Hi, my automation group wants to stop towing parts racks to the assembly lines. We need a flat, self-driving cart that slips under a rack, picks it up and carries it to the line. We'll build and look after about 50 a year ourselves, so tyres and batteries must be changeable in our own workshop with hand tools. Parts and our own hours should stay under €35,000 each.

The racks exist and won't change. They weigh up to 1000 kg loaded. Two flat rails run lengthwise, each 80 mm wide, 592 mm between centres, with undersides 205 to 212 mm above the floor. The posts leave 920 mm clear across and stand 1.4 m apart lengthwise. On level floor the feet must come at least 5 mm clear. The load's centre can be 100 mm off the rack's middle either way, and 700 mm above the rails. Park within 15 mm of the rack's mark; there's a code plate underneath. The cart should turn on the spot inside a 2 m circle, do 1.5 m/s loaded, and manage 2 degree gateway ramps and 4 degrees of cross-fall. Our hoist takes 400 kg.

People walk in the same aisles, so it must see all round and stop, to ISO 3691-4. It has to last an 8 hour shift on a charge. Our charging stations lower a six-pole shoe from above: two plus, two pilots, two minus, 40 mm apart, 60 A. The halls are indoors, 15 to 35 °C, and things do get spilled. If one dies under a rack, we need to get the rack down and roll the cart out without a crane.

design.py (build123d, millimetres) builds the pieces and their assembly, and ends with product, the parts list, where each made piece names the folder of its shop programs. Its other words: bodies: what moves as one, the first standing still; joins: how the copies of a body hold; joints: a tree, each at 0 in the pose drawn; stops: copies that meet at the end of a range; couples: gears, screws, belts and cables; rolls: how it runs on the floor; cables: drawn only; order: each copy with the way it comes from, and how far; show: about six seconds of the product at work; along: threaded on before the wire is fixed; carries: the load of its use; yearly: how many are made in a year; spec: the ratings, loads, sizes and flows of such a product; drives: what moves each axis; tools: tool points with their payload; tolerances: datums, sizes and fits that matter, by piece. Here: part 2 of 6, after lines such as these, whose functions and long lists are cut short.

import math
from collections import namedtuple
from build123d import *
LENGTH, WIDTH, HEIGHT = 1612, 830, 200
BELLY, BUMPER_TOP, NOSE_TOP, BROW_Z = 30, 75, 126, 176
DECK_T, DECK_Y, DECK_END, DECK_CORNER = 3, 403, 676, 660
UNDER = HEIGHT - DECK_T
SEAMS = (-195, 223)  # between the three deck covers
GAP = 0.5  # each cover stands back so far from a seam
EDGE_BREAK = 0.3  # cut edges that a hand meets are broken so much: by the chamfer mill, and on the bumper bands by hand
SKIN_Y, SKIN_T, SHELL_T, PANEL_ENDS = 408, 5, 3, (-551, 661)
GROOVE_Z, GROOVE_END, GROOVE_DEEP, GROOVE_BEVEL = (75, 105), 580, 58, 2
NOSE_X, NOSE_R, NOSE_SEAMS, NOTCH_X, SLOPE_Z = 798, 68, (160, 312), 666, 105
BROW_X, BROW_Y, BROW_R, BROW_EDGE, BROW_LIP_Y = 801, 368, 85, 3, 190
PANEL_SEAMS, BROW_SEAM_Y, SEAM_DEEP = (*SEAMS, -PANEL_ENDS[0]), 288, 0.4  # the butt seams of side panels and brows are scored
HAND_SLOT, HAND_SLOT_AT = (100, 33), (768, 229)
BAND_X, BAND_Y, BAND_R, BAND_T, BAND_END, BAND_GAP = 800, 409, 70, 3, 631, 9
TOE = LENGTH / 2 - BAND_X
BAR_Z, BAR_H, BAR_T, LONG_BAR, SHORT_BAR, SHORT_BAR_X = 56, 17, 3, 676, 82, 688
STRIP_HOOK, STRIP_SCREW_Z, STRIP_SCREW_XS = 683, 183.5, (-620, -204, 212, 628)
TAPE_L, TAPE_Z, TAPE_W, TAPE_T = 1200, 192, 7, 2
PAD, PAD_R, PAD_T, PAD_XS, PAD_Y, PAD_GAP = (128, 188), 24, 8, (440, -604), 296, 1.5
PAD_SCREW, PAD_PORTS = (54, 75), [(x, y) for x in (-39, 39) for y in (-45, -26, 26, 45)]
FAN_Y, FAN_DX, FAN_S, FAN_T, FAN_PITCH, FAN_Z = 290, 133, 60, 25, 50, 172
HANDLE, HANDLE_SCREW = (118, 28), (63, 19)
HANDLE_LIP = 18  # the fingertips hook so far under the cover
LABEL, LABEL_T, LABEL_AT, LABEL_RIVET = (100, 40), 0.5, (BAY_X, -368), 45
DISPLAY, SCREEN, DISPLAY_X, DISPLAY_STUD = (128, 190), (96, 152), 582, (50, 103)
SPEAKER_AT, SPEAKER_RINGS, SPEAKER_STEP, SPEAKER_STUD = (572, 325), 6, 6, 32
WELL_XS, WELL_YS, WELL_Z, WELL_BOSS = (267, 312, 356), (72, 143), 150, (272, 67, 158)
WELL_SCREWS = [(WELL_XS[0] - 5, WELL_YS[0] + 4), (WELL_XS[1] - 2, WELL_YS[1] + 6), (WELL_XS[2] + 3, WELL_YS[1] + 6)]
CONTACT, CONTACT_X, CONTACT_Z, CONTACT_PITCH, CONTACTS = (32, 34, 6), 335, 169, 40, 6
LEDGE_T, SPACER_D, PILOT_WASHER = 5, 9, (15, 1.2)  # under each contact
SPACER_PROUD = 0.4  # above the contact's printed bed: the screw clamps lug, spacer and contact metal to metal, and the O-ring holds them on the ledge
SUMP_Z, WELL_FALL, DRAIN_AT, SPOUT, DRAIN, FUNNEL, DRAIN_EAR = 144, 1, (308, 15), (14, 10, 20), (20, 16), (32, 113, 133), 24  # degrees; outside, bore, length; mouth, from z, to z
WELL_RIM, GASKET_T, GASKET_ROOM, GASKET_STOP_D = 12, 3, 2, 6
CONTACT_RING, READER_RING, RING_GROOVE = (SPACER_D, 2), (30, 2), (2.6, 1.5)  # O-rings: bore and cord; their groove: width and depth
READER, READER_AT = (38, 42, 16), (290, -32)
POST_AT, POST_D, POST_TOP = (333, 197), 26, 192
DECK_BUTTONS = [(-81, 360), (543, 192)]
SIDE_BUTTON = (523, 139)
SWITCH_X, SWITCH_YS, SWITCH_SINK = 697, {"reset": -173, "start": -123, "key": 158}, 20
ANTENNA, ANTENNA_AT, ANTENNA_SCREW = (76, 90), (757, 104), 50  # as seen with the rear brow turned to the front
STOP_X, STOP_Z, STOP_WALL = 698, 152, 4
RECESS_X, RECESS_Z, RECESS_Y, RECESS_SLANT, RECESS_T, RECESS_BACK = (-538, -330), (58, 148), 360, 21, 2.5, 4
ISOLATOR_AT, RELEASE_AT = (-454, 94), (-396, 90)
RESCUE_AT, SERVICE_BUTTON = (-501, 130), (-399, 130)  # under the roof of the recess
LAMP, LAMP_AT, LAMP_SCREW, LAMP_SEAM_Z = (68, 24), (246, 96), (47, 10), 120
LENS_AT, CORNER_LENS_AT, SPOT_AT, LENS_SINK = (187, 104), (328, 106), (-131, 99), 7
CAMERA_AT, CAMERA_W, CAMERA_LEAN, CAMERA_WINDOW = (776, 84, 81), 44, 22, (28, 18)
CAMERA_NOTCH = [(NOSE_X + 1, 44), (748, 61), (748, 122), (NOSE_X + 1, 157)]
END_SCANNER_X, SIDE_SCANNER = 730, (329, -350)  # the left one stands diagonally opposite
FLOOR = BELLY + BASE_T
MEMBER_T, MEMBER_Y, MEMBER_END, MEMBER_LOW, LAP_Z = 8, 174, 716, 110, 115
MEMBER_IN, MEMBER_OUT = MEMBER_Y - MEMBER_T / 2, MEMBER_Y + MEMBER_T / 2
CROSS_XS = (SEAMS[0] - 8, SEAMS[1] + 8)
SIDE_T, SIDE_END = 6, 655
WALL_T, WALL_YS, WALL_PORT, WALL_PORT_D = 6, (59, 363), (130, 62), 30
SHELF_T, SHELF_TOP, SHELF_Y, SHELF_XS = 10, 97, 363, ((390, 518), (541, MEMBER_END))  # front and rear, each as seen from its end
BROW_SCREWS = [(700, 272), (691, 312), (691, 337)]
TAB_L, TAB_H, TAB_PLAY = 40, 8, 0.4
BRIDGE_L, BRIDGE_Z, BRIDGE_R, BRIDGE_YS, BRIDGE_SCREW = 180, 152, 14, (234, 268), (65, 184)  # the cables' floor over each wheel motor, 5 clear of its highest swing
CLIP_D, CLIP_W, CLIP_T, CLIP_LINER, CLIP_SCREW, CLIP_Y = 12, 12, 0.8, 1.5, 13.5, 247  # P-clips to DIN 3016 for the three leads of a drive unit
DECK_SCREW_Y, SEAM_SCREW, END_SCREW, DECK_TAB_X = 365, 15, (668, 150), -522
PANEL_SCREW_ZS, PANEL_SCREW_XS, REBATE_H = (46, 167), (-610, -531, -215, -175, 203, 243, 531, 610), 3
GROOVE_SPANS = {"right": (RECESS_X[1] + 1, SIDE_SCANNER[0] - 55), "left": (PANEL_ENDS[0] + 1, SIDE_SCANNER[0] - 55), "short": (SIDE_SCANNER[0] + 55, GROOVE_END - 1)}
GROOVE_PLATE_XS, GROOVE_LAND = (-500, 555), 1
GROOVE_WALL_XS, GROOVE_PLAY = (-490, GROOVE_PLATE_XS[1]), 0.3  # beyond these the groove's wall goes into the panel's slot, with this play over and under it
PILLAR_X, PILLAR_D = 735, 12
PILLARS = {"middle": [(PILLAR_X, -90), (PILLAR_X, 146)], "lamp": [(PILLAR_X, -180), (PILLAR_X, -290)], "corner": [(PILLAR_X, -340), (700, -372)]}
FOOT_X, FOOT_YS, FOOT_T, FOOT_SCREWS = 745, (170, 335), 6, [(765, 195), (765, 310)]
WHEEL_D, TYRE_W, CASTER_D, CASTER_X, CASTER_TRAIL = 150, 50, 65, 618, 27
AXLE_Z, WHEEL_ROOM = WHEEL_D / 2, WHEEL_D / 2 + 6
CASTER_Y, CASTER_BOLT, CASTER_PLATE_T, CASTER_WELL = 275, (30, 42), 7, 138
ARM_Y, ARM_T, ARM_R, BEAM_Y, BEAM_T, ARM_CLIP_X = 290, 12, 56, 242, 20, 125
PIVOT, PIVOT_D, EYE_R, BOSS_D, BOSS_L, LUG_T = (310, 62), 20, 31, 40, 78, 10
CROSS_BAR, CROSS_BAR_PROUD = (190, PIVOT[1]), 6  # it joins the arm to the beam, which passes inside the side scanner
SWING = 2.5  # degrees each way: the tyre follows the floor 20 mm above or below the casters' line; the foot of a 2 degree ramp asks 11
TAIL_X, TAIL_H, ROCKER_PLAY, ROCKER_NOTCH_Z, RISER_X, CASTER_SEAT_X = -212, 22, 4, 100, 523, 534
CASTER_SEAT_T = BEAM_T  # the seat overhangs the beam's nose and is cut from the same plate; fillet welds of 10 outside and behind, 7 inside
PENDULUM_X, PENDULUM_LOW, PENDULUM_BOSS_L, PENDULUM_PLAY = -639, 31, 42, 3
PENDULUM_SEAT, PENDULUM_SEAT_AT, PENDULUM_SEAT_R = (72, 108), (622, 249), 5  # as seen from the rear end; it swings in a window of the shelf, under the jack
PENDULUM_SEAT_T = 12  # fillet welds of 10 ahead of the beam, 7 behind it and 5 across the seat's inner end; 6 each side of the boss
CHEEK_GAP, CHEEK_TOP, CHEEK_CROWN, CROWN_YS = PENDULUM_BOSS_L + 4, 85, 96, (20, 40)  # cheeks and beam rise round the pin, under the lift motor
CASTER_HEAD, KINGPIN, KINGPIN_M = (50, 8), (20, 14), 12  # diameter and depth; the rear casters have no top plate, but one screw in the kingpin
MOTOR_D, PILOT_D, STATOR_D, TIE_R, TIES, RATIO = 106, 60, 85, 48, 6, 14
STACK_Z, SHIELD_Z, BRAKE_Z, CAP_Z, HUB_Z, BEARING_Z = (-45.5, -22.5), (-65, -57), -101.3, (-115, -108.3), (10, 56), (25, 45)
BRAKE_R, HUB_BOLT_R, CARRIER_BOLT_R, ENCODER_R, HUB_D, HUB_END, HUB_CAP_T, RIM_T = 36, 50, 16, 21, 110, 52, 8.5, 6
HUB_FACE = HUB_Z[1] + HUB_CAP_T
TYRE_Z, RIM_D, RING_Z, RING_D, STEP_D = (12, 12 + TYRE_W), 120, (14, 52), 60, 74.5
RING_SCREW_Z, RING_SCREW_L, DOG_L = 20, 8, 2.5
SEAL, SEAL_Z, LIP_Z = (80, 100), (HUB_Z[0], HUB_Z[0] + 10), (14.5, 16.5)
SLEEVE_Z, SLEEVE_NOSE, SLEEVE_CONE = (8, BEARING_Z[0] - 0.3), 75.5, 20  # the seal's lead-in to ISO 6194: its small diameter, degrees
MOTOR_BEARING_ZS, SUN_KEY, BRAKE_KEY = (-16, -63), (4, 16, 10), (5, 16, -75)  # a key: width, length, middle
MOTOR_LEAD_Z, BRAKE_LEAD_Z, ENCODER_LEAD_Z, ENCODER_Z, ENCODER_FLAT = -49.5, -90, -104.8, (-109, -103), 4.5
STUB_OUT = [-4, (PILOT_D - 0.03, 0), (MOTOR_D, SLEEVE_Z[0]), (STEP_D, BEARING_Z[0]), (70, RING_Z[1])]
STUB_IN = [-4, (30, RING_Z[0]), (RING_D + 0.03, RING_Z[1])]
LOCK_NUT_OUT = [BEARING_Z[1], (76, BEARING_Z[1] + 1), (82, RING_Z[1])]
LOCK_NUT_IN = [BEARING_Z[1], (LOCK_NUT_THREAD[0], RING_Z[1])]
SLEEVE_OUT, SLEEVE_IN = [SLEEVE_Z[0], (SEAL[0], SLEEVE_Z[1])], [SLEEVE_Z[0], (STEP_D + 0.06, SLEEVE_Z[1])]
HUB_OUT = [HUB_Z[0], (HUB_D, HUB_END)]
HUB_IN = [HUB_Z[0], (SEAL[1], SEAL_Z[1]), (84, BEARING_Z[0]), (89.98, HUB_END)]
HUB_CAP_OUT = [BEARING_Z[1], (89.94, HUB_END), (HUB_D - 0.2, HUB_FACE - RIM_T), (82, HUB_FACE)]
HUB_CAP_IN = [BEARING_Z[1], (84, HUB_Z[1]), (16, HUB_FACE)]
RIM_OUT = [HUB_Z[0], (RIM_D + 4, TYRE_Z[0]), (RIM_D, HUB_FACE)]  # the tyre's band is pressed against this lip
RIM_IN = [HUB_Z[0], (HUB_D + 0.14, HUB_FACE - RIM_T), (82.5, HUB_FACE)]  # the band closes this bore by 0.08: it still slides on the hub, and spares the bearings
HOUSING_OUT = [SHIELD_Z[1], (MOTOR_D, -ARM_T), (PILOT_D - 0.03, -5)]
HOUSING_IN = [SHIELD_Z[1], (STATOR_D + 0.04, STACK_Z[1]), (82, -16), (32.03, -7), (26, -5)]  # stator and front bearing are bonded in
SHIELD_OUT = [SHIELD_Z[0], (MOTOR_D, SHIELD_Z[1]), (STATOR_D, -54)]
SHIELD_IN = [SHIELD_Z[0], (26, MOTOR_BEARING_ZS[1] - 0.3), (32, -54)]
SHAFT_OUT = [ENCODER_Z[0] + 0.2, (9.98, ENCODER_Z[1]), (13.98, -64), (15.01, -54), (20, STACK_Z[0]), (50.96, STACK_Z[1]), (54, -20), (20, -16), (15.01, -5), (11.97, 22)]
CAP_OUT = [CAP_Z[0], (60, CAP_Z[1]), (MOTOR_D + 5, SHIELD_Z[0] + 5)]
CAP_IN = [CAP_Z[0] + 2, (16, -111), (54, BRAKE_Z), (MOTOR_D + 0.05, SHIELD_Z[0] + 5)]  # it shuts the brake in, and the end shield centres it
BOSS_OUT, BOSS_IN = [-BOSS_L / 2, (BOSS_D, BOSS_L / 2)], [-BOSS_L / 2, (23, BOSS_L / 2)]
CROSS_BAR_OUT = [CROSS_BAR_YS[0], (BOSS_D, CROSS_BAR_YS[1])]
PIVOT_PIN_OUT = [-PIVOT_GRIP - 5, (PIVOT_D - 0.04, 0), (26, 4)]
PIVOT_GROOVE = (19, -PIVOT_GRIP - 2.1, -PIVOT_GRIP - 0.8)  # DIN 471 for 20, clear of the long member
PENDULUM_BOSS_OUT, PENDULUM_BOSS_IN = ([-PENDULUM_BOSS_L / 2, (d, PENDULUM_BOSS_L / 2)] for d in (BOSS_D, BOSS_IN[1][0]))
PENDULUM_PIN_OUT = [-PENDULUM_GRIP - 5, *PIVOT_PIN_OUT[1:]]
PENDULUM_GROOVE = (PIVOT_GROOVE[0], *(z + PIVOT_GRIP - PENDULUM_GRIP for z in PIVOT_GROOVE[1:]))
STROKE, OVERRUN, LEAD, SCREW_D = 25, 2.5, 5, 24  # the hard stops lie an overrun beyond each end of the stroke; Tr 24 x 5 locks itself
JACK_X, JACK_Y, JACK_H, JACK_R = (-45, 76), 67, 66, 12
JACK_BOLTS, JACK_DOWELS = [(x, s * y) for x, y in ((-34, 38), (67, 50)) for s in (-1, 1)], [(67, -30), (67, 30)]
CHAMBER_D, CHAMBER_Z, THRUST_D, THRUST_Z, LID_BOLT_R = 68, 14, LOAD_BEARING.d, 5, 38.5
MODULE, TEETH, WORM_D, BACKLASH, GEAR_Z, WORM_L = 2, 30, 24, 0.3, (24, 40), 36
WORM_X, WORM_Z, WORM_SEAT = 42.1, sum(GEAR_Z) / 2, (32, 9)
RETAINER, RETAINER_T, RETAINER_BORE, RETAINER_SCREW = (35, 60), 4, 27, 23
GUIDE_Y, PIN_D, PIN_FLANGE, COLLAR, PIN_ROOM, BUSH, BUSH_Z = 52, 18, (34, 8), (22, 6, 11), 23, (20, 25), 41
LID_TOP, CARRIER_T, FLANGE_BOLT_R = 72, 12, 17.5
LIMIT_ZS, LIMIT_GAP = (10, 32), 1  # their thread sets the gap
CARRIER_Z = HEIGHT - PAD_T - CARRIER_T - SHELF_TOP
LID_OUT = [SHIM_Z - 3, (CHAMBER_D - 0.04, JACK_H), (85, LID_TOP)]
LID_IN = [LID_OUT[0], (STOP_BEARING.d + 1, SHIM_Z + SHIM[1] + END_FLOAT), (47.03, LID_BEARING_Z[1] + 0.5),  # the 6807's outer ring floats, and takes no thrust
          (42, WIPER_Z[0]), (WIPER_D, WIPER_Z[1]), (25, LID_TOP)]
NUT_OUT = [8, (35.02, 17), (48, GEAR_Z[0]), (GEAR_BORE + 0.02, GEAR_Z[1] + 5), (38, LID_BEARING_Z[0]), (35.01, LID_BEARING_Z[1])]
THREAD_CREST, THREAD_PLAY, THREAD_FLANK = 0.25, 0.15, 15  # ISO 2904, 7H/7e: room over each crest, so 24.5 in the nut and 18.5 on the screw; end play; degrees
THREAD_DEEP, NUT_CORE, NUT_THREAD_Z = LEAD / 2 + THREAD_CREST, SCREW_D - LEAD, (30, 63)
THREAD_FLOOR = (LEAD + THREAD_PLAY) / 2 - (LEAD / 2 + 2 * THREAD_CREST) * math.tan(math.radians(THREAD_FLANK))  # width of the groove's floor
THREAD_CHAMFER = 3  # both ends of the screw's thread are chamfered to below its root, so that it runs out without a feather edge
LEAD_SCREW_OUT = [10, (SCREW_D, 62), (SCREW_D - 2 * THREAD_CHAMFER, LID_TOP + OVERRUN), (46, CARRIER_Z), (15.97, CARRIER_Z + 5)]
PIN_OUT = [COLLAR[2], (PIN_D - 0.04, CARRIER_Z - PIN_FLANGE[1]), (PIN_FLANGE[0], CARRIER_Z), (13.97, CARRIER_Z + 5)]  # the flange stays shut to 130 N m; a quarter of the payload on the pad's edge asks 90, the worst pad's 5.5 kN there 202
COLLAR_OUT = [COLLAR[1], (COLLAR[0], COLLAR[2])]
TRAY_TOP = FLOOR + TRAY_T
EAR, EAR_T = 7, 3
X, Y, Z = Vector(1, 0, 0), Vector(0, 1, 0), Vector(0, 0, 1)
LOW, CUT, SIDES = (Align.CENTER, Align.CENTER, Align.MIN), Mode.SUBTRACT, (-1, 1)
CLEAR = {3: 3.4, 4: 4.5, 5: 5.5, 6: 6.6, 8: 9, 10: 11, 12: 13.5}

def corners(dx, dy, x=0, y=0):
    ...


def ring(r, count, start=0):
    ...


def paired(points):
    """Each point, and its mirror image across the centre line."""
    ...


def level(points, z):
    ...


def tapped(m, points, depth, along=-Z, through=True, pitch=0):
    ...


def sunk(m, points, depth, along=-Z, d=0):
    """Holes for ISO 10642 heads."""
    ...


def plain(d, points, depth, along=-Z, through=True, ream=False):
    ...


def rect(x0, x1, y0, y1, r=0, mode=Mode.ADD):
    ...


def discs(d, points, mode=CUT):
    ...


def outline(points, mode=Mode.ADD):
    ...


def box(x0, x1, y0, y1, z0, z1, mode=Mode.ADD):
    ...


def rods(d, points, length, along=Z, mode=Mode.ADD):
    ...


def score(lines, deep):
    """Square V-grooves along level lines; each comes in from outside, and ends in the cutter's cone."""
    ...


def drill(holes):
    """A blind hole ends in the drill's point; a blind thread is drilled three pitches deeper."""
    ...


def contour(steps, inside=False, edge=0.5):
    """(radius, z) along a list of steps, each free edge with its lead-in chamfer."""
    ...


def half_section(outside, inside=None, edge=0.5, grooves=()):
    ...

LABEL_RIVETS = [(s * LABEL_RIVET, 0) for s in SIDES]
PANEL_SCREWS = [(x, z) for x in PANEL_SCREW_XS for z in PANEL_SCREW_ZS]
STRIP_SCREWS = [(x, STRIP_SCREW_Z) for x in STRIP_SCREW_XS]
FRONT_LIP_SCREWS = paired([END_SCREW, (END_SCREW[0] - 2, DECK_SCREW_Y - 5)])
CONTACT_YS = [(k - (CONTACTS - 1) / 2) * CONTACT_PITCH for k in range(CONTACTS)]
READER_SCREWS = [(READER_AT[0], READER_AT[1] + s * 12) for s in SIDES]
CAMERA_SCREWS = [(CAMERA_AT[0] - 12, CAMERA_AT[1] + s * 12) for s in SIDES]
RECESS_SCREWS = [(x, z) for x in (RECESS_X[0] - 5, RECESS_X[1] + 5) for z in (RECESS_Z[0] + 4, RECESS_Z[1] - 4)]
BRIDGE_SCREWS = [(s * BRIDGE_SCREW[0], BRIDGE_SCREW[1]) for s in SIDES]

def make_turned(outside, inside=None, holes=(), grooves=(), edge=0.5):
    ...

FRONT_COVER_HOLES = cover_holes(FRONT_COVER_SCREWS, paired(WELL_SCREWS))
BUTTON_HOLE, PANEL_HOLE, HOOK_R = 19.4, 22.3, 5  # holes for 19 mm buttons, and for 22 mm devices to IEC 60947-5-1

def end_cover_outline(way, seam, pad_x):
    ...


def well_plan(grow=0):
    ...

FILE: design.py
def make_front_cover():
    grille = [(0, 0)] + [p for k in range(1, SPEAKER_RINGS + 1) for p in ring(k * SPEAKER_STEP, 6 * k)]
    with BuildPart() as cover:
        with BuildSketch():
            add(end_cover_outline(1, SEAMS[1], PAD_XS[0]))
            outline(well_plan(), CUT)
            with Locations((DISPLAY_X, 0)):
                RectangleRounded(DISPLAY[0] + 1, DISPLAY[1] + 1, 10.5, mode=CUT)
            discs(20, paired([POST_AT]))
            discs(BUTTON_HOLE, DECK_BUTTONS[1:])
            discs(DECK_T, [(x + u, y + v) for x, y in paired([SPEAKER_AT]) for u, v in grille])
        extrude(amount=DECK_T)
        drill(FRONT_COVER_HOLES)
    return cover.part


def make_rating_plate():
    with BuildPart() as plate:
        with BuildSketch():
            RectangleRounded(*LABEL, 2)
            discs(2.3, LABEL_RIVETS)
        extrude(amount=LABEL_T)
    return plate.part


BROW_H, BROW_LIP_X, BROW_START = HEIGHT - BROW_Z, DECK_CORNER - 1, DECK_END + GAP
SCANNER_POCKET, BROW_POCKET_DEEP, BROW_POCKET_R, BROW_INNER_R = 102, 17, 12, 6.5
SWITCH_WELLS = {"reset": 27, "start": 36, "key": 36}
BROW_POCKETS = {True: [(728, 788, -165, -62), (728, 788, 62, 165)], False: [(728, 788, -165, -62)]}  # lighten the brow from below
BROW_SEAMS = [((BROW_LIP_X, s * BROW_SEAM_Y, BROW_H), (BROW_X + 1, s * BROW_SEAM_Y, BROW_H)) for s in SIDES]
ANTENNA_SCREWS = [(ANTENNA_AT[0], ANTENNA_AT[1] + s * ANTENNA_SCREW) for s in SIDES]


def brow_holes(front):
    lip = FRONT_LIP_SCREWS if front else paired([END_SCREW])
    return sunk(4, level(paired(BROW_SCREWS) + ([] if front else ANTENNA_SCREWS), BROW_H), BROW_H) + tapped(4, level(lip, BROW_H - DECK_T), BROW_H - DECK_T)


def brow_plan(front):
    with BuildSketch() as plan:
        rect(BROW_LIP_X if front else BROW_START, BROW_X, -BROW_Y, BROW_Y)
        fillet(plan.vertices().group_by(Axis.X)[-1], BROW_R)
        if not front:  # the rear lip ends short of the pads
            rect(BROW_LIP_X, BROW_START, -BROW_LIP_Y, BROW_LIP_Y)
            fillet([v for v in plan.vertices() if abs(v.X - BROW_START) < 0.1 and abs(v.Y) < BROW_Y - 1], BROW_INNER_R)
    return plan.sketch


def make_brow(front):
    with BuildPart() as brow:
        extrude(brow_plan(front), BROW_H)
        fillet([e for e in brow.edges().group_by(Axis.Z)[-1] if e.center().X > BROW_START + 1], BROW_EDGE)
        box(BROW_LIP_X - 1, BROW_START, -BROW_Y, BROW_Y, BROW_H - DECK_T, BROW_H, CUT)  # the deck cover lies on this lip
        with BuildSketch():
            with Locations(*paired([HAND_SLOT_AT])):
                SlotOverall(*HAND_SLOT, rotation=90)
            if not front:
                with Locations(ANTENNA_AT):
                    RectangleRounded(ANTENNA[0] + 1, ANTENNA[1] + 1, BROW_INNER_R)
        extrude(amount=BROW_H, mode=CUT)
        with BuildSketch():
            discs(SCANNER_POCKET, [(END_SCANNER_X, 0)], Mode.ADD)
            for pocket in BROW_POCKETS[front]:
                rect(*pocket, BROW_POCKET_R)
        extrude(amount=BROW_POCKET_DEEP, mode=CUT)
        if front:
            for name, y in SWITCH_YS.items():
                rods(PANEL_HOLE, [(SWITCH_X, y, 0)], BROW_H, mode=CUT)
                rods(SWITCH_WELLS[name], [(SWITCH_X, y, BROW_H)], SWITCH_SINK, -Z, CUT)
        score(BROW_SEAMS, SEAM_DEEP)
        drill(brow_holes(front))
    return brow.part


STRIP_T, STRIP_GROOVE_L, TAPE_CUTTER = WIDTH / 2 - DECK_Y, TAPE_L + 20, 32
STRIP_GROOVES = [(TAPE_Z - BROW_Z - (TAPE_W + 1) / 2, TAPE_T), (0, SKIN_T + 0.5)]  # for the LED tape and the side panel's edge: z and depth
STRIP_HOLES = [(x, -WIDTH / 2, z - BROW_Z) for x, z in STRIP_SCREWS]
STRIP_HOLE_D, STRIP_SINK, WASHER_T = 5.5, (10, 5), 0.8  # wide holes let the strip grow with heat; it is held under flat washers


def strip_plan():
    half = [(DECK_CORNER + 4, -WIDTH / 2), (STRIP_HOOK + 2, -BROW_Y - GAP), (DECK_END, -BROW_Y - GAP), (DECK_CORNER + GAP, -DECK_Y)]
    with BuildSketch() as plan:
        outline(half + [(-x, y) for x, y in half[::-1]])
        fillet([v for v in plan.vertices() if abs(v.Y + DECK_Y) < 0.1], HOOK_R + 0.5)
        fillet(plan.vertices().group_by(Axis.Y)[0], 10)
    return plan.sketch


def make_light_strip():
    with BuildPart() as strip:
        extrude(strip_plan(), BROW_H)
        chamfer(strip.edges().group_by(Axis.Z)[-1], 1)
        for z, deep in STRIP_GROOVES:
            with BuildSketch(Plane.XY.offset(z)):
                with Locations((0, -DECK_Y - deep + TAPE_CUTTER / 2)):
                    SlotCenterToCenter(STRIP_GROOVE_L, TAPE_CUTTER)
            extrude(amount=TAPE_W + 1 if z else REBATE_H, mode=CUT)
        rods(STRIP_HOLE_D, STRIP_HOLES, STRIP_T, Y, CUT)
        rods(STRIP_SINK[0], STRIP_HOLES, STRIP_SINK[1], Y, CUT)
    return strip.part


def pad_holes(hand):
    return sunk(6, [(s * PAD_SCREW[0], s * hand * PAD_SCREW[1], PAD_T) for s in SIDES], PAD_T) + plain(3, level(PAD_PORTS, PAD_T), PAD_T)


def make_pad(hand):
    with BuildPart() as pad:
        with BuildSketch():
            RectangleRounded(*PAD, PAD_R)
        extrude(amount=PAD_T)
        drill(pad_holes(hand))
    return pad.part


# ---------------------------------------------------------------- side panels and printed shells, drawn on the right side and at the front
PILOT_3, PILOT_4 = 2.4, 3.3  # for thread-forming screws


def groove_plan(apex):
    """The side scanner's field of view: a V that runs out at both ends."""
    with BuildSketch() as plan:
        outline([(-GROOVE_END, -SKIN_Y), (apex, -SKIN_Y + GROOVE_DEEP), (GROOVE_END, -SKIN_Y), (GROOVE_END, -SKIN_Y - 5), (-GROOVE_END, -SKIN_Y - 5)])
    return plan.sketch


def groove_y(x):
    """The back of the groove, at x."""
    apex = SIDE_SCANNER[0]
    return -SKIN_Y + GROOVE_DEEP * ((x + GROOVE_END) / (apex + GROOVE_END) if x < apex else (GROOVE_END - x) / (GROOVE_END - apex))


PANEL_SEAM_LINES = [((x, BELLY - 1, SKIN_T), (x, BROW_Z + REBATE_H, SKIN_T)) for x in PANEL_SEAMS]
GROOVE_EDGES = [((PANEL_ENDS[0] - GROOVE_BEVEL, z, SKIN_T), (GROOVE_END, z, SKIN_T)) for z in GROOVE_Z]


def panel_holes(recess):
    return sunk(4, level([p for p in PANEL_SCREWS if p[0] > PANEL_ENDS[0]], SKIN_T), SKIN_T) + (sunk(3, level(RECESS_SCREWS, SKIN_T), SKIN_T) if recess else [])


def make_side_panel(recess):
    """Its top edge is caught behind the light strip."""
    x0, x1, (low, high) = PANEL_ENDS[0] + GAP, PANEL_ENDS[1] - GAP, GROOVE_Z
    with BuildPart() as panel:
        with BuildSketch():
            rect(x0, x1, BELLY, BROW_Z - GAP)
            rect(x0, TAPE_L / 2, BELLY, BROW_Z + REBATE_H - GAP)
            rect(BAND_END - BAND_GAP, LENGTH, 0, BUMPER_TOP + 1, mode=CUT)
            rect(-LENGTH, GROOVE_END, low, high, mode=CUT)
            discs(BUTTON_HOLE, [SIDE_BUTTON])
            if recess:
                rect(RECESS_X[0] - 0.3, RECESS_X[1] + 0.3, RECESS_Z[0] - 0.3, RECESS_Z[1] + 0.3, 4.3, CUT)
        extrude(amount=SKIN_T)
        score(PANEL_SEAM_LINES, SEAM_DEEP)
        score(GROOVE_EDGES, GROOVE_BEVEL)
        drill(panel_holes(recess))
    return panel.part


def make_groove_plate(span):
    """Floor or roof of the groove, behind the panel."""
    xs = [min(max(x, GROOVE_PLATE_XS[0]), GROOVE_PLATE_XS[1]) for x in GROOVE_SPANS[span]]
    with BuildPart() as plate:
        with BuildSketch():
            outline([(x, -DECK_Y) for x in xs] + [(x, groove_y(x) + SHELL_T + GROOVE_LAND) for x in xs[::-1]])
        extrude(amount=SHELL_T)
    return plate.part


def groove_wall_ends(span):
    return [Vector(x, groove_y(x), GROOVE_Z[0]) for x in GROOVE_SPANS[span]]


def make_groove_wall(span):
    """Floor and roof are clamped on its edges for welding; an end that runs out in the panel's slot is narrower."""
    a, b = groove_wall_ends(span)
    long, high = round((b - a).length), GROOVE_Z[1] - GROOVE_Z[0]
    first, last = (round(long * (x - a.X) / (b.X - a.X)) for x in GROOVE_WALL_XS)
    with BuildPart() as wall:
        with BuildSketch():
            rect(0, long, GROOVE_PLAY, high - GROOVE_PLAY)
            rect(max(first, 0), min(last, long), 0, high)
        extrude(amount=SHELL_T)
    return wall.part


def make_switch_recess():
    (x0, x1), (z0, z1), t = RECESS_X, RECESS_Z, RECESS_T
    with BuildPart() as recess:
        for inset, back, mode in ((0, RECESS_Y - RECESS_BACK, Mode.ADD), (t, RECESS_Y, CUT)):
            with BuildSketch(Plane.XZ.offset(SKIN_Y)):
                rect(x0 + inset, x1 - inset, z0 + inset, z1 - inset, 4 - inset)
            with BuildSketch(Plane.XZ.offset(back)):
                rect(x0 + RECESS_SLANT + inset, x1 - RECESS_SLANT - inset, z0 + inset, z1 - inset, 4 - inset)
            loft(mode=mode)
            if not inset:
                for x, z in RECESS_SCREWS:  # ears behind the panel
                    box(x - math.copysign(5, sum(RECESS_X) / 2 - x), x + math.copysign(12, sum(RECESS_X) / 2 - x), -DECK_Y, -DECK_Y + 11, z - 4, z + 4)
                box(PANEL_ENDS[0] + GAP, x0 + t, -SKIN_Y, -DECK_Y + 2, GROOVE_Z[0] + 0.3, GROOVE_Z[1] - 0.3)  # closes the groove up to the seam
        extrude(Pos(Z=GROOVE_Z[0]) * groove_plan(SIDE_SCANNER[0]), GROOVE_Z[1] - GROOVE_Z[0], mode=CUT)
        rods(PILOT_3, [(x, -DECK_Y, z) for x, z in RECESS_SCREWS], 10, Y, CUT)
        rods(PANEL_HOLE, [(x, -RECESS_Y, z) for x, z in (ISOLATOR_AT, RELEASE_AT)], RECESS_BACK, Y, CUT)
        rods(BUTTON_HOLE, [(x, -RECESS_Y, z) for x, z in (RESCUE_AT, SERVICE_BUTTON)], RECESS_BACK, Y, CUT)
    return recess.part


def pillars(points):
    """They stand on the base plate, and are screwed from below."""
    for x, y in points:
        rods(PILLAR_D, [(x, y, FLOOR)], NOSE_TOP - FLOOR - (1 if abs(y) < BROW_Y else 7))
    rods(PILOT_4, level(points, FLOOR), 16, mode=CUT)


def lens_cup(y, z):
    rods(30, [(NOSE_X - 1, y, z)], LENS_SINK + SHELL_T - 1, -X)
    rods(24, [(NOSE_X + 1, y, z)], LENS_SINK + 1, -X, CUT)
    rods(16.5, [(NOSE_X, y, z)], 20, -X, CUT)


def nose_corner(inset):
    """The rounded corner of the nose, whose top falls away under the stop button."""
    with BuildPart() as corner:
        with BuildSketch(Plane.XY.offset(BUMPER_TOP + 1 - inset)) as plan:
            rect(NOTCH_X - 2 - inset, NOSE_X - inset, -SKIN_Y + inset, -NOSE_SEAMS[1] - GAP / 2 + inset)
            fillet(plan.vertices().group_by(Axis.X)[-1].sort_by(Axis.Y)[0], NOSE_R - inset)
        extrude(amount=NOSE_TOP - BUMPER_TOP - 1)
        with BuildSketch(Plane.YZ):
            outline([(-BROW_Y + 2, NOSE_TOP - inset), (-SKIN_Y, SLOPE_Z - inset), (-SKIN_Y, NOSE_TOP)])
        extrude(amount=LENGTH, mode=CUT)
    return corner.part


def make_corner_cover(hand):
    """hand 1: front right and rear left; -1: the other two."""
    wall = MEMBER_END + WALL_T + GAP
    with BuildPart() as cover:
        add(nose_corner(0))
        with BuildSketch(Plane.XY.offset(SLOPE_Z - 5)):  # the niche of the stop button
            outline([(NOTCH_X, -SKIN_Y), (STRIP_HOOK - 4, -BROW_Y), (wall, -BROW_Y), (wall, -BROW_Y + STOP_WALL), (DECK_END, -BROW_Y + STOP_WALL), (NOTCH_X - 5, -DECK_Y), (NOTCH_X - 5, -SKIN_Y)])
        extrude(amount=BROW_Z - GAP - SLOPE_Z + 5)
        add(nose_corner(STOP_WALL), mode=CUT)
        box(SIDE_END, wall, -BROW_Y + STOP_WALL, 0, BELLY, HEIGHT, CUT)
        box(PANEL_ENDS[1] if hand > 0 else -PANEL_ENDS[0], NOTCH_X - 1, -SKIN_Y, -DECK_Y, BELLY, BROW_Z - GAP)
        if hand < 0:  # it goes on to the side panel, and the groove runs out in it
            extrude(Pos(Z=GROOVE_Z[0]) * groove_plan(-SIDE_SCANNER[0]), GROOVE_Z[1] - GROOVE_Z[0], mode=CUT)
            drill(sunk(4, [(-PANEL_SCREW_XS[0], -SKIN_Y, z) for z in PANEL_SCREW_ZS], SKIN_T, Y))
        box(BAND_END - BAND_GAP, NOSE_X, -WIDTH, 0, 0, BUMPER_TOP + 1, CUT)
        rods(PANEL_HOLE, [(STOP_X, -BROW_Y, STOP_Z)], STOP_WALL, Y, CUT)
        pillars(PILLARS["corner"])
        lens_cup(-CORNER_LENS_AT[0], CORNER_LENS_AT[1])
        if hand < 0:
            mirror(about=Plane.XZ, mode=Mode.REPLACE)
    return cover.part


def nose_section():
    with BuildSketch(Plane.XZ) as section:
        rect(MEMBER_END + WALL_T + GAP, NOSE_X, BUMPER_TOP + 1, NOSE_TOP)
        fillet(section.vertices().group_by(Axis.X)[-1].sort_by(Axis.Y)[-1], 2)
        rect(MEMBER_END, NOSE_X - SHELL_T, BUMPER_TOP, NOSE_TOP - SHELL_T, mode=CUT)
    return section.sketch


LAMP_SCREWS = [(-LAMP_AT[0] - s * LAMP_SCREW[0], LAMP_AT[1] + s * LAMP_SCREW[1]) for s in SIDES]


def make_lamp_shell(hand):
    y0, y1 = -NOSE_SEAMS[0] - GAP / 2, -NOSE_SEAMS[1] + GAP / 2
    with BuildPart() as shell:
        extrude(Pos(Y=y0) * nose_section(), y0 - y1, dir=-Y)
        for y in (y0 - 2, y1):  # end ribs
            box(PILLAR_X, NOSE_X - 1, y, y + 2, NOSE_TOP - 16, NOSE_TOP - 1)
        box(NOSE_X - 5, NOSE_X + 1, -LAMP_AT[0] - LAMP[0] / 2 - 0.3, -LAMP_AT[0] + LAMP[0] / 2 + 0.3, LAMP_AT[1] - LAMP[1] / 2 - 0.3, LAMP_AT[1] + LAMP[1] / 2 + 0.3, CUT)
        box(NOSE_X - 1, NOSE_X, y0, y1, LAMP_SEAM_Z, LAMP_SEAM_Z + 1, CUT)  # the seam over the lamp's plate
        drill(sunk(3, [(NOSE_X, y, z) for y, z in LAMP_SCREWS], SHELL_T, -X))
        pillars(PILLARS["lamp"])
        lens_cup(-LENS_AT[0], LENS_AT[1])
        if hand < 0:
            mirror(about=Plane.XZ, mode=Mode.REPLACE)
    return shell.part


def make_nose_shell():
    half, (a, b, c, d) = NOSE_SEAMS[0] - GAP / 2, CAMERA_NOTCH
    with BuildPart() as shell:
        extrude(Pos(Y=half) * nose_section(), 2 * half, dir=-Y)
        with BuildSketch(Plane.XY.offset(BUMPER_TOP + 1)):
            outline([(NOSE_X - 1, a[1] - 3), (b[0] - 3, b[1] - 2), (c[0] - 3, c[1] + 2), (NOSE_X - 1, half)])
        extrude(amount=NOSE_TOP - BUMPER_TOP - 2)
        with BuildSketch(Plane.XY.offset(CAMERA_AT[2])):
            outline(CAMERA_NOTCH)
        extrude(amount=HEIGHT, mode=CUT)
        with BuildSketch(Plane.XY.offset(NOSE_TOP - SHELL_T)):  # the scanner's hood rises through the top
            discs(92, [(END_SCANNER_X, 0)], Mode.ADD)
            rect(MEMBER_END, END_SCANNER_X, -46, 46)
        extrude(amount=SHELL_T, mode=CUT)
        rods(CLEAR[3], level(CAMERA_SCREWS, BUMPER_TOP), 10, mode=CUT)
        rods(8, [(CAMERA_SCREWS[0][0], CAMERA_AT[1], BUMPER_TOP)], 10, mode=CUT)  # the camera's lead
        pillars(PILLARS["middle"])
        lens_cup(*SPOT_AT)
    return shell.part


FAN_SCREWS = [(x + s * FAN_PITCH / 2, s * FAN_PITCH / 2) for x in (-FAN_DX, FAN_DX) for s in SIDES]

def make_fan_carrier():
    """Two fan seats with the cover's hand hold between them. The fans blow down over the wheel motor, and keep the floor's dust out of its bay."""
    x, y, pocket = FAN_DX + FAN_S / 2, FAN_S / 2 + 1, (HANDLE[0], HANDLE[1] + 2 * HANDLE_LIP)
    with BuildPart() as carrier:
        with BuildSketch(Plane.XY.offset(FAN_Z - SHELL_T)):
            RectangleRounded(2 * x, 2 * y, 4)
            RectangleRounded(pocket[0] + 5, pocket[1] + 5, 4)
            discs(FAN_S - 3, [(s * FAN_DX, 0) for s in SIDES])
            discs(5.2, FAN_SCREWS)
        extrude(amount=SHELL_T)
        for s in SIDES:
            box(-FAN_DX + FAN_S / 2 + 1, FAN_DX - FAN_S / 2 - 1, s * y, s * (y - 3), FAN_Z, FAN_Z + 10)
        with BuildSketch(Plane.XY.offset(FAN_Z)):
            RectangleRounded(pocket[0] + 5, pocket[1] + 5, 4)
            discs(9, corners(*HANDLE_SCREW), Mode.ADD)
        extrude(amount=UNDER - FAN_Z)
        with BuildSketch(Plane.XY.offset(FAN_Z)):
            RectangleRounded(*pocket, 2)
        extrude(amount=UNDER - FAN_Z, mode=CUT)
        rods(PILOT_3, level(corners(*HANDLE_SCREW), UNDER), 12, -Z, CUT)
    return carrier.part


def well_room():
    with BuildPart() as room:
        with BuildSketch(Plane.XY.offset(SUMP_Z)):
            outline(well_plan())
        extrude(amount=HEIGHT - SUMP_Z)
        with BuildSketch(Plane((*DRAIN_AT, 0), X, -Y)):
            outline([(0, SUMP_Z), (MEMBER_Y, SUMP_Z + MEMBER_Y * math.tan(math.radians(WELL_FALL))), (MEMBER_Y, UNDER), (0, UNDER)])
        revolve(axis=Axis((*DRAIN_AT, 0), Z), mode=Mode.INTERSECT)
    return room.part


def make_contact_well():
    x0, x1, y = CONTACT_X - CONTACT[0] / 2 - 1, WELL_XS[2], CONTACT_YS[-1] + CONTACT[1] / 2 + 3
    bottom, rim, (groove_w, groove_deep) = SUMP_Z - SHELL_T, UNDER - GASKET_ROOM, RING_GROOVE
    contacts = [(CONTACT_X, v, CONTACT_Z) for v in CONTACT_YS]
    with BuildPart() as well:
        for grow, z in ((SHELL_T, bottom), (WELL_RIM, rim - SHELL_T)):
            with BuildSketch(Plane.XY.offset(z)):
                outline(well_plan(grow))
            extrude(amount=rim - z)
        rods(10, level(paired(WELL_SCREWS), rim), 12, -Z)
        rods(GASKET_STOP_D, level(paired(WELL_SCREWS), rim), GASKET_ROOM)  # the screws draw these against the cover, which squeezes the gasket by a third
        rods(SPOUT[0], [(*DRAIN_AT, bottom)], SPOUT[2], -Z)
        add(well_room(), mode=CUT)
        box(x0, x1, -y, y, SUMP_Z, CONTACT_Z + 2)  # ledge of the contacts, hollow for their cable lugs
        box(x0 + SHELL_T, x1 - 1, -y + SHELL_T, y - SHELL_T, bottom, CONTACT_Z - LEDGE_T, CUT)
        for v in CONTACT_YS:  # the ribs between these beds keep the contacts from turning
            box(x0, x1, v - CONTACT[1] / 2 - 0.3, v + CONTACT[1] / 2 + 0.3, CONTACT_Z - SPACER_PROUD, CONTACT_Z + 2, CUT)
        rods(12, level(paired([WELL_BOSS[:2]]), SUMP_Z), WELL_BOSS[2] - SUMP_Z)
        rods(PILOT_3, level(paired([WELL_BOSS[:2]]), WELL_BOSS[2]), 9, -Z, CUT)
        rods(SPACER_D + 0.5, contacts, LEDGE_T, -Z, CUT)
        rods(CONTACT_RING[0] + 2 * groove_w, contacts, groove_deep, -Z, CUT)
        rods(READER[0] + 1, [(*READER_AT, SUMP_Z)], WELL_Z - SUMP_Z)  # the reader's plinth: one O-ring runs round its lead and its screws
        with BuildSketch(Plane.XY.offset(WELL_Z)):
            discs(READER_RING[0] + 2 * groove_w, [READER_AT], Mode.ADD)
            discs(READER_RING[0], [READER_AT])
        extrude(amount=-groove_deep, mode=CUT)
        rods(CLEAR[3], level(READER_SCREWS, bottom), WELL_Z - bottom, mode=CUT)
        rods(8, [(*READER_AT, bottom)], WELL_Z - bottom, mode=CUT)
        rods(SPOUT[1], [(*DRAIN_AT, WELL_Z)], WELL_Z, -Z, CUT)
        rods(PILOT_3, level(paired(WELL_SCREWS), UNDER), 12, -Z, CUT)
    return well.part


def make_well_gasket():
    with BuildPart() as gasket:
        with BuildSketch():
            outline(well_plan(WELL_RIM))
            outline(well_plan(GAP), CUT)
            discs(GASKET_STOP_D + 0.2, paired(WELL_SCREWS))
        extrude(amount=GASKET_T)
    return gasket.part


def make_drain_pipe():
    """The well's spout dips into its funnel without touching, so the front cover lifts straight off."""
    (outer, bore), (mouth, throat, top), foot = DRAIN, FUNNEL, BELLY - 2
    with BuildPart() as pipe:
        with BuildSketch(Plane.XZ):
            outline([(bore / 2, foot), (outer / 2, foot), (outer / 2, throat), (mouth / 2, top), ((mouth - outer + bore) / 2, top), (bore / 2, throat)])
        revolve(axis=Axis.Z)
        with BuildSketch(Plane.XY.offset(TRAY_TOP)):
            rect(-DRAIN_EAR - 6, outer / 2 + 3, -outer / 2 - 3, outer / 2 + 3, 6)
            Circle(bore / 2, mode=CUT)
            discs(CLEAR[4], [(-DRAIN_EAR, 0)])
        extrude(amount=EAR_T)
    return pipe.part


def make_cable_bridge():
    """It carries the trunk over the rocking drive unit; that unit's own leads have the lane outside the partition. Both ends are rounded down."""
    (partition, edge), half, foot = BRIDGE_YS, BRIDGE_L / 2, BRIDGE_Z - BRIDGE_R
    bosses = [(x, CLIP_Y + CLIP_SCREW, BRIDGE_Z) for x, _ in BRIDGE_SCREWS]
    with BuildPart() as bridge:
        with BuildSketch(Plane.XZ.offset(-edge)):
            rect(-half, half, 0, BRIDGE_Z, BRIDGE_R)
            rect(SHELL_T - half, half - SHELL_T, SHELL_T, BRIDGE_Z - SHELL_T, BRIDGE_R - SHELL_T, CUT)
            rect(-half, half, 0, foot, mode=CUT)
        extrude(amount=edge - MEMBER_OUT)
        box(BRIDGE_R - half, half - BRIDGE_R, MEMBER_OUT, MEMBER_OUT + SHELL_T, BRIDGE_Z, BRIDGE_SCREW[1] + 7)
        with BuildSketch(Plane.XY.offset(BRIDGE_Z)):
            with Locations((0, partition + SHELL_T / 2)):
                SlotOverall(BRIDGE_L - 2 * BRIDGE_R, SHELL_T)
        extrude(amount=BRIDGE_SCREW[1] - 6 - BRIDGE_Z)
        rods(11, bosses, 13, -Z)
        rods(4, bosses, 13, -Z, CUT)
        rods(CLEAR[4], [(x, MEMBER_OUT, z) for x, z in BRIDGE_SCREWS], SHELL_T, Y, CUT)
    return bridge.part


CONTACT_HOLES = tapped(5, [(0, 0, CONTACT[2])], CONTACT[2])


def make_contact():
    with BuildPart() as contact:
        with BuildSketch():
            RectangleRounded(*CONTACT[:2], 2)
        extrude(amount=CONTACT[2])
        drill(CONTACT_HOLES)
    return contact.part


# ---------------------------------------------------------------- bumpers
BAND_LEADS, LEAD_HOLE = (WALL_PORT[0], 13), 8  # holes for the light bars' leads: across the front, and behind the short bars


def band_plan(grow):
    with BuildSketch() as plan:
        RectangleRounded(2 * (BAND_X + grow), 2 * (BAND_Y + grow), BAND_R + grow)
    return plan.sketch


def make_bumper_band():
    with BuildPart() as band:
        extrude(Pos(Z=BELLY) * band_plan(0), BUMPER_TOP - BELLY)
        extrude(band_plan(-BAND_T), HEIGHT, mode=CUT)
        box(-LENGTH, BAND_END, -WIDTH, WIDTH, 0, HEIGHT, CUT)
        chamfer(band.edges().filter_by(Axis.Z, reverse=True), EDGE_BREAK)
        rods(LEAD_HOLE, [(BAND_X, s * BAND_LEADS[0], BAR_Z - BAR_H / 2) for s in SIDES], BAND_T, -X, CUT)
        rods(LEAD_HOLE, [(SHORT_BAR_X - BAND_LEADS[1], -WIDTH, BAR_Z)], 2 * WIDTH, Y, CUT)
    return band.part


FOOT_HOLES = tapped(5, level(FOOT_SCREWS, FOOT_T), FOOT_T)


def make_bumper_foot():
    with BuildPart() as foot:
        with BuildSketch() as shape:
            rect(FOOT_X, BAND_X - BAND_T, *FOOT_YS)
            fillet(shape.vertices().group_by(Axis.X)[0], 6)
        extrude(amount=FOOT_T)
        drill(FOOT_HOLES)
    return foot.part


def make_safety_edge():
    """It tells of a touch at docking speed; it is the scanners that stop the robot short of a person."""
    with BuildPart() as edge:
        extrude(Pos(Z=BELLY) * band_plan(TOE), 4)
        loft([Pos(Z=BELLY + 4) * band_plan(TOE), Pos(Z=BAR_Z - BAR_H / 2 - 1) * band_plan(1.5)], ruled=True)
        extrude(band_plan(0), HEIGHT, mode=CUT)
        box(-LENGTH, BAND_END, -WIDTH, WIDTH, 0, HEIGHT, CUT)
    return edge.part


# ---------------------------------------------------------------- rocker and drive unit
TIES_AT, CASTER_TOP = ring(TIE_R, TIES), SHELF_TOP - SHELF_T
ARM_HOLES = plain(CLEAR[5], [(x, AXLE_Z + z, ARM_T) for z, x in TIES_AT], ARM_T)
ARM_CLIP_TAP = tapped(5, [(ARM_CLIP_X, AXLE_Z - CLIP_SCREW, ARM_T)], ARM_T)
CASTER_SEAT_HOLES = tapped(8, level(corners(*CASTER_BOLT, CASTER_X, CASTER_Y), CASTER_SEAT_T), CASTER_SEAT_T)


def stop_height(x, z):
    """The height of a level edge of the rocker that meets this corner of the frame at the end of its swing."""
    return PIVOT[1] + (z - PIVOT[1]) * math.cos(math.radians(SWING)) - abs(x - PIVOT[0]) * math.sin(math.radians(SWING))


def make_swing_arm():
    """The rocker's rear half: it carries the drive unit, and its tail stops under the rear cross member."""
    top, (x, z) = stop_height(CROSS_XS[0] - MEMBER_T / 2, ROCKER_NOTCH_Z), CROSS_BAR
    with BuildPart() as arm:
        with BuildSketch():
            outline([(TAIL_X, top), (TAIL_X, top - TAIL_H), (0, z - EYE_R + 2), (x, z - EYE_R + 2), (x, z + EYE_R - 2), (0, AXLE_Z + ARM_R - 8), (CROSS_XS[0] + 15, top)])
            discs(2 * ARM_R, [(0, AXLE_Z)], Mode.ADD)
            discs(2 * EYE_R, [CROSS_BAR], Mode.ADD)
            discs(PILOT_D, [(0, AXLE_Z)])
            discs(BOSS_D + TAB_PLAY, [CROSS_BAR])
        extrude(amount=ARM_T)
        drill(ARM_HOLES + ARM_CLIP_TAP)
    return arm.part


def make_rocker_beam():
    """The rocker's front half: it holds the pivot boss, runs under the jack's shelf, which is its stop, and rises behind the caster's swivel circle."""
    top, (x, z), (shelf_start, shelf_end) = stop_height(SHELF_XS[0][1], CASTER_TOP), CROSS_BAR, SHELF_XS[0]
    heel, nose = CASTER_X - CASTER_WELL / 2 - 2, CASTER_X - CASTER_BOLT[0] - 14
    with BuildPart() as beam:
        with BuildSketch() as shape:
            outline([(x, z - EYE_R + 2), (PIVOT[0] - EYE_R, z - EYE_R), (heel, z - EYE_R), (heel, FLOOR + 2), (heel + 13, z), (nose, z + 12), (nose, CASTER_TOP), (RISER_X, CASTER_TOP), (RISER_X, top),
                     (shelf_start - 4, top), (PIVOT[0] + EYE_R, z + EYE_R), (PIVOT[0] - EYE_R, z + EYE_R), (x, z + EYE_R - 2)])
            fillet([v for v in shape.vertices() if math.dist((v.X, v.Y), (RISER_X, top)) < 0.1], 3)
            discs(2 * EYE_R, [CROSS_BAR], Mode.ADD)
            discs(BOSS_D + TAB_PLAY, [CROSS_BAR, PIVOT])
        extrude(amount=BEAM_T)
    return beam.part


def make_caster_seat():
    with BuildPart() as seat:
        with BuildSketch():
            rect(CASTER_SEAT_X, CASTER_X + CASTER_BOLT[0] + 10, CASTER_Y - CASTER_BOLT[1] - 10, CASTER_Y + CASTER_BOLT[1] + 10, 10)
        extrude(amount=CASTER_SEAT_T)
        drill(CASTER_SEAT_HOLES)
    return seat.part


def make_pivot_boss():
    return make_turned(BOSS_OUT, BOSS_IN, edge=1)


def make_rocker_bar():
    return make_turned(CROSS_BAR_OUT, edge=1)


def make_pivot_pin():
    return make_turned(PIVOT_PIN_OUT, grooves=[PIVOT_GROOVE], edge=1)


def angle_section(foot, leg, t, r):
    """A bent angle: the foot along +x, the leg along +y, the outer corner at the origin."""
    with BuildSketch() as section:
        outline([(0, 0), (foot, 0), (foot, t), (t, t), (t, leg), (0, leg)])
        fillet([v for v in section.vertices() if math.dist((v.X, v.Y), (t, t)) < 0.1], r)
        fillet([v for v in section.vertices() if math.dist((v.X, v.Y), (0, 0)) < 0.1], r + t)
    return section.sketch


BRAKE_BOLTS, CARRIER_BOLTS, ENCODER_BOLTS = ring(BRAKE_R, 3, 30), ring(CARRIER_BOLT_R, 6), ring(ENCODER_R, 2)
WHEEL_BOLTS, HUB_BOLTS = ring(HUB_BOLT_R, 6), ring(HUB_BOLT_R, 3, 30)
RING_SCREWS = [Vector(x, y, 0) for x, y in ring(1, 3, 90)]  # the ways out to them from the axis
STUB_HOLES = tapped(5, level(TIES_AT, 8), 8) + [h for u in RING_SCREWS for h in tapped(5, [u * STEP_D / 2 + Z * RING_SCREW_Z], 8, -u)]
LOCK_NUT_HOLES = plain(3, level(ring(38.2, 4), RING_Z[1]), 3, through=False)  # for a pin spanner
HUB_HOLES = tapped(5, level(WHEEL_BOLTS, HUB_END), 10, through=False) + tapped(4, level(HUB_BOLTS, HUB_END), 8, through=False)
HUB_CAP_HOLES = (sunk(6, level(CARRIER_BOLTS, HUB_FACE), HUB_CAP_T) + sunk(4, level(HUB_BOLTS, HUB_FACE - RIM_T), HUB_FACE - RIM_T - HUB_END)
                 + plain(CLEAR[5], level(WHEEL_BOLTS, HUB_FACE - RIM_T), HUB_FACE - RIM_T - HUB_END))
RIM_HOLES = sunk(5, level(WHEEL_BOLTS, HUB_FACE), RIM_T)
HOUSING_HOLES = plain(CLEAR[5], level(TIES_AT, SHIELD_Z[1]), -ARM_T - SHIELD_Z[1], Z) + plain(10, [(0, MOTOR_D / 2, MOTOR_LEAD_Z)], 12, -Y)
SHIELD_HOLES = plain(CLEAR[5], level(TIES_AT, SHIELD_Z[0]), 8, Z) + tapped(4, level(BRAKE_BOLTS, SHIELD_Z[0]), 11, Z)
CAP_HOLES = (plain(CLEAR[4], level(BRAKE_BOLTS, CAP_Z[1]), 7, Z) + sunk(3, level(ENCODER_BOLTS, CAP_Z[0]), 4, Z)
             + [h for d, z, deep in ((7, BRAKE_LEAD_Z, 4), (4.2, ENCODER_LEAD_Z, 29)) for h in plain(d, [(0, CAP_OUT[-1][0] / 2, z)], deep, -Y)])  # the brake's lead has a bush, the encoder's is sealed in
SHAFT_HOLES = tapped(4, [(0, 0, SHAFT_OUT[0])], 11, Z, False)


def make_stub_axle():
    return make_turned(STUB_OUT, STUB_IN, STUB_HOLES)


SLEEVE_LAND = SLEEVE_Z[1] - (SEAL[0] - SLEEVE_NOSE) / 2 / math.tan(math.radians(SLEEVE_CONE))
SLEEVE_PROFILE = [(SLEEVE_NOSE / 2, SLEEVE_Z[1]), (SEAL[0] / 2, SLEEVE_LAND), *contour(SLEEVE_OUT)[1::-1]]


def make_seal_sleeve():
    """Bonded over the ring screws, it shuts them in, and gives the seal's lip an unbroken cone and a ground land."""
    with BuildPart() as piece:
        with BuildSketch(Plane.XZ):
            outline([*SLEEVE_PROFILE, *contour(SLEEVE_IN, True)[:2], (SLEEVE_IN[1][0] / 2, SLEEVE_Z[1])])
        revolve(axis=Axis.Z)
    return piece.part


def make_wheel_hub():
    return make_turned(HUB_OUT, HUB_IN, HUB_HOLES)


def make_wheel_nut():
    return make_turned(LOCK_NUT_OUT, LOCK_NUT_IN, LOCK_NUT_HOLES, edge=0.3)


def make_hub_cap():
    return make_turned(HUB_CAP_OUT, HUB_CAP_IN, HUB_CAP_HOLES)


def make_wheel_rim():
    return make_turned(RIM_OUT, RIM_IN, RIM_HOLES)


def make_motor_housing():
    return make_turned(HOUSING_OUT, HOUSING_IN, HOUSING_HOLES)


def make_end_shield():
    return make_turned(SHIELD_OUT, SHIELD_IN, SHIELD_HOLES)


def make_encoder_cap():
    with BuildPart() as cap:
        revolve(half_section(CAP_OUT), Axis.Z)
        revolve(half_section(CAP_IN, edge=0), Axis.Z, mode=CUT)
        chamfer(cap.edges().filter_by(GeomType.CIRCLE).group_by(Axis.Z)[-1].sort_by(SortBy.RADIUS)[0], 0.5)
        drill(CAP_HOLES)
    return cap.part


KEY_SEATS = [(*SUN_KEY, 6 - 2.5), (*BRAKE_KEY, 7 - 3)]  # DIN 6885 A: width, length, middle, floor above the axis


def make_rotor_shaft():
    with BuildPart() as shaft:
        revolve(half_section(SHAFT_OUT), Axis.Z)
        for wide, long, z, floor in KEY_SEATS:
            with BuildSketch(Plane.YZ.offset(floor)):
                with Locations((0, z)):
                    SlotOverall(long, wide, rotation=90)
            extrude(amount=wide, mode=CUT)
        box(ENCODER_FLAT, 10, -10, 10, *ENCODER_Z, CUT)  # it turns the encoder's ring
        drill(SHAFT_HOLES)
    return shaft.part


# ---------------------------------------------------------------- rear axle
CASTER_RACE = CASTER_TOP - CASTER_PLATE_T


def make_axle_beam():
    """It passes under both long members, and its ends rise round the casters' swivel circles."""
    heel, nose, z = CASTER_Y - CASTER_WELL / 2, CASTER_Y - 38, PIVOT[1]
    half = [(heel, PENDULUM_LOW), (heel, FLOOR + 2), (heel + 13, z), (nose, z + 10), (nose, CASTER_RACE), (CROWN_YS[1], CASTER_RACE), (CROWN_YS[0], z + EYE_R)]
    with BuildPart() as beam:
        with BuildSketch() as shape:
            outline(half + [(-y, z) for y, z in half[::-1]])
            fillet([v for v in shape.vertices() if abs(abs(v.X) - CROWN_YS[1]) < 0.1], 30)
            discs(BOSS_D + TAB_PLAY, [(0, z)])
        extrude(amount=BEAM_T)
    return beam.part


def axle_seat_holes(hand):
    return sunk(KINGPIN_M, [(-CASTER_X, hand * CASTER_Y, PENDULUM_SEAT_T)], PENDULUM_SEAT_T)


def make_axle_seat(hand):
    """Right and left are one blank, countersunk from opposite faces."""
    with BuildPart() as seat:
        with BuildSketch():
            with Locations((-PENDULUM_SEAT_AT[0], hand * PENDULUM_SEAT_AT[1])):
                RectangleRounded(*PENDULUM_SEAT, PENDULUM_SEAT_R)
        extrude(amount=PENDULUM_SEAT_T)
        drill(axle_seat_holes(hand))
    return seat.part


def make_axle_boss():
    return make_turned(PENDULUM_BOSS_OUT, PENDULUM_BOSS_IN, edge=1)


def make_axle_pin():
    return make_turned(PENDULUM_PIN_OUT, grooves=[PENDULUM_GROOVE], edge=1)


# ---------------------------------------------------------------- screw jack
LID_BOLTS, FLANGE_BOLTS, GUIDES = ring(LID_BOLT_R, 6), ring(FLANGE_BOLT_R, 3), [(0, s * GUIDE_Y) for s in SIDES]
PIN_STOP, JACK_BOLT_SINK, DOWEL_WAY = COLLAR[2] + STROKE + OVERRUN, (11, 6), (8, 52)
LID_TAPS = tapped(4, level(LID_BOLTS, JACK_H), 12, through=False)
LIMIT_TAPS = tapped(8, [(JACK_X[0], GUIDE_Y, z) for z in LIMIT_ZS], -JACK_X[0] - 10, X, pitch=1)
NIPPLE_TAP = tapped(6, [(JACK_X[0], 0, WORM_Z)], 12, X)
DOWEL_HOLES = plain(6, level(JACK_DOWELS, 0), JACK_H - DOWEL_WAY[1], Z, ream=True)
NUT_HOLES = plain(3, [(-NUT_OUT[2][0] / 2, 0, GEAR_Z[0] - 3.5)], 12, X)  # grease passes from the chamber to the screw
LID_HOLES = plain(CLEAR[4], level(LID_BOLTS, LID_TOP), LID_TOP - JACK_H)
LEAD_SCREW_HOLES = tapped(6, level(FLANGE_BOLTS, CARRIER_Z), CARRIER_Z - LID_TOP - OVERRUN)
PIN_HOLES = tapped(10, [(0, 0, PIN_OUT[-1][1])], 20, through=False) + tapped(6, [(0, 0, PIN_OUT[0])], 14, Z, False)
COLLAR_HOLES = sunk(6, [(0, 0, COLLAR[1])], COLLAR[2] - COLLAR[1], Z)
CARRIER_HOLES = (plain(16, [(0, 0, CARRIER_T)], CARRIER_T, ream=True) + [h._replace(ream=True) for h in sunk(10, level(GUIDES, CARRIER_T), CARRIER_T, d=14)]
                 + sunk(6, level(FLANGE_BOLTS, CARRIER_T), CARRIER_T) + tapped(6, level(corners(*PAD_SCREW), CARRIER_T), CARRIER_T))


RETAINER_SCREWS = [(0, s * RETAINER_SCREW) for s in SIDES]
RETAINER_HOLES = sunk(4, level(RETAINER_SCREWS, RETAINER_T), RETAINER_T)


def retainer_taps(side):
    return tapped(4, [(WORM_X, side * JACK_Y, WORM_Z + z) for _, z in RETAINER_SCREWS], 10, -side * Y, False)


def make_retainer():
    """It takes the worm's thrust from a bearing's outer ring."""
    with BuildPart() as retainer:
        with BuildSketch():
            RectangleRounded(*RETAINER, 8)
            Circle(RETAINER_BORE / 2, mode=CUT)
        extrude(amount=RETAINER_T)
        drill(RETAINER_HOLES)
    return retainer.part


def jack_plan():
    with BuildSketch() as plan:
        rect(*JACK_X, -JACK_Y, JACK_Y, JACK_R)
    return plan.sketch


def make_jack_housing():
    with BuildPart() as housing:
        extrude(jack_plan(), JACK_H)
        revolve(half_section([THRUST_Z, (THRUST_D, CHAMBER_Z), (CHAMBER_D, JACK_H)], edge=0), Axis.Z, mode=CUT)
        rods(WORM_SEAT[0], [(WORM_X, -JACK_Y, WORM_Z)], 2 * JACK_Y, Y, CUT)
        rods(PIN_ROOM, level(GUIDES, 0), PIN_STOP, mode=CUT)  # the pin's collar stops under this shoulder
        rods(PIN_D + 1, level(GUIDES, 0), JACK_H, mode=CUT)
        rods(BUSH[0], level(GUIDES, BUSH_Z), JACK_H, mode=CUT)
        rods(CLEAR[6], level(JACK_BOLTS, 0), JACK_H, mode=CUT)
        rods(JACK_BOLT_SINK[0], level(JACK_BOLTS, JACK_H), JACK_BOLT_SINK[1], -Z, CUT)
        mouths = [e for e in housing.edges().filter_by(GeomType.CIRCLE) if (abs(e.arc_center.Z - JACK_H) < 0.01 and round(2 * e.radius) in (CHAMBER_D, BUSH[0]))
                  or (abs(abs(e.arc_center.Y) - JACK_Y) < 0.01 and round(2 * e.radius) == WORM_SEAT[0])]
        chamfer(mouths, 0.5)
        drill(LID_TAPS + LIMIT_TAPS + NIPPLE_TAP + DOWEL_HOLES + retainer_taps(-1) + retainer_taps(1) + plain(DOWEL_WAY[0], level(JACK_DOWELS, JACK_H), DOWEL_WAY[1], through=False))
    return housing.part


def make_jack_lid():
    return make_turned(LID_OUT, LID_IN, LID_HOLES)


def cut_thread(floor_r, mouth_r, floor_w, flank, lead, start, turns):
    """A right-hand groove, which passes +x at z = start."""
    mouth_w = floor_w + 2 * abs(mouth_r - floor_r) * math.tan(math.radians(flank))
    section = Face(Wire.make_polygon([(floor_r, 0, -floor_w / 2), (mouth_r, 0, -mouth_w / 2), (mouth_r, 0, mouth_w / 2), (floor_r, 0, floor_w / 2)]))
    turn = Solid.sweep(section, Wire([Edge.make_helix(lead, lead, floor_r)]), is_frenet=True)
    for k in range(turns):
        add(turn.moved(Pos(Z=start + k * lead)), mode=CUT)


def make_lead_screw():
    start, (_, end) = LEAD_SCREW_OUT[:2]
    with BuildPart() as screw:
        with BuildSketch(Plane.XZ):
            threaded, head = contour(LEAD_SCREW_OUT[:2], edge=THREAD_CHAMFER), [(r, z) for r, z in contour(LEAD_SCREW_OUT) if z > end]
            outline([(0, start), *threaded, *head, (0, head[-1][1])])
        revolve(axis=Axis.Z)
        drill(LEAD_SCREW_HOLES)
        cut_thread(SCREW_D / 2 - THREAD_DEEP, SCREW_D / 2 + 0.4, THREAD_FLOOR, THREAD_FLANK, LEAD, start - LEAD, math.ceil((end - start) / LEAD) + 1)
    return screw.part


def make_guide_pin():
    return make_turned(PIN_OUT, holes=PIN_HOLES)


def make_guide_collar():
    return make_turned(COLLAR_OUT, holes=COLLAR_HOLES)
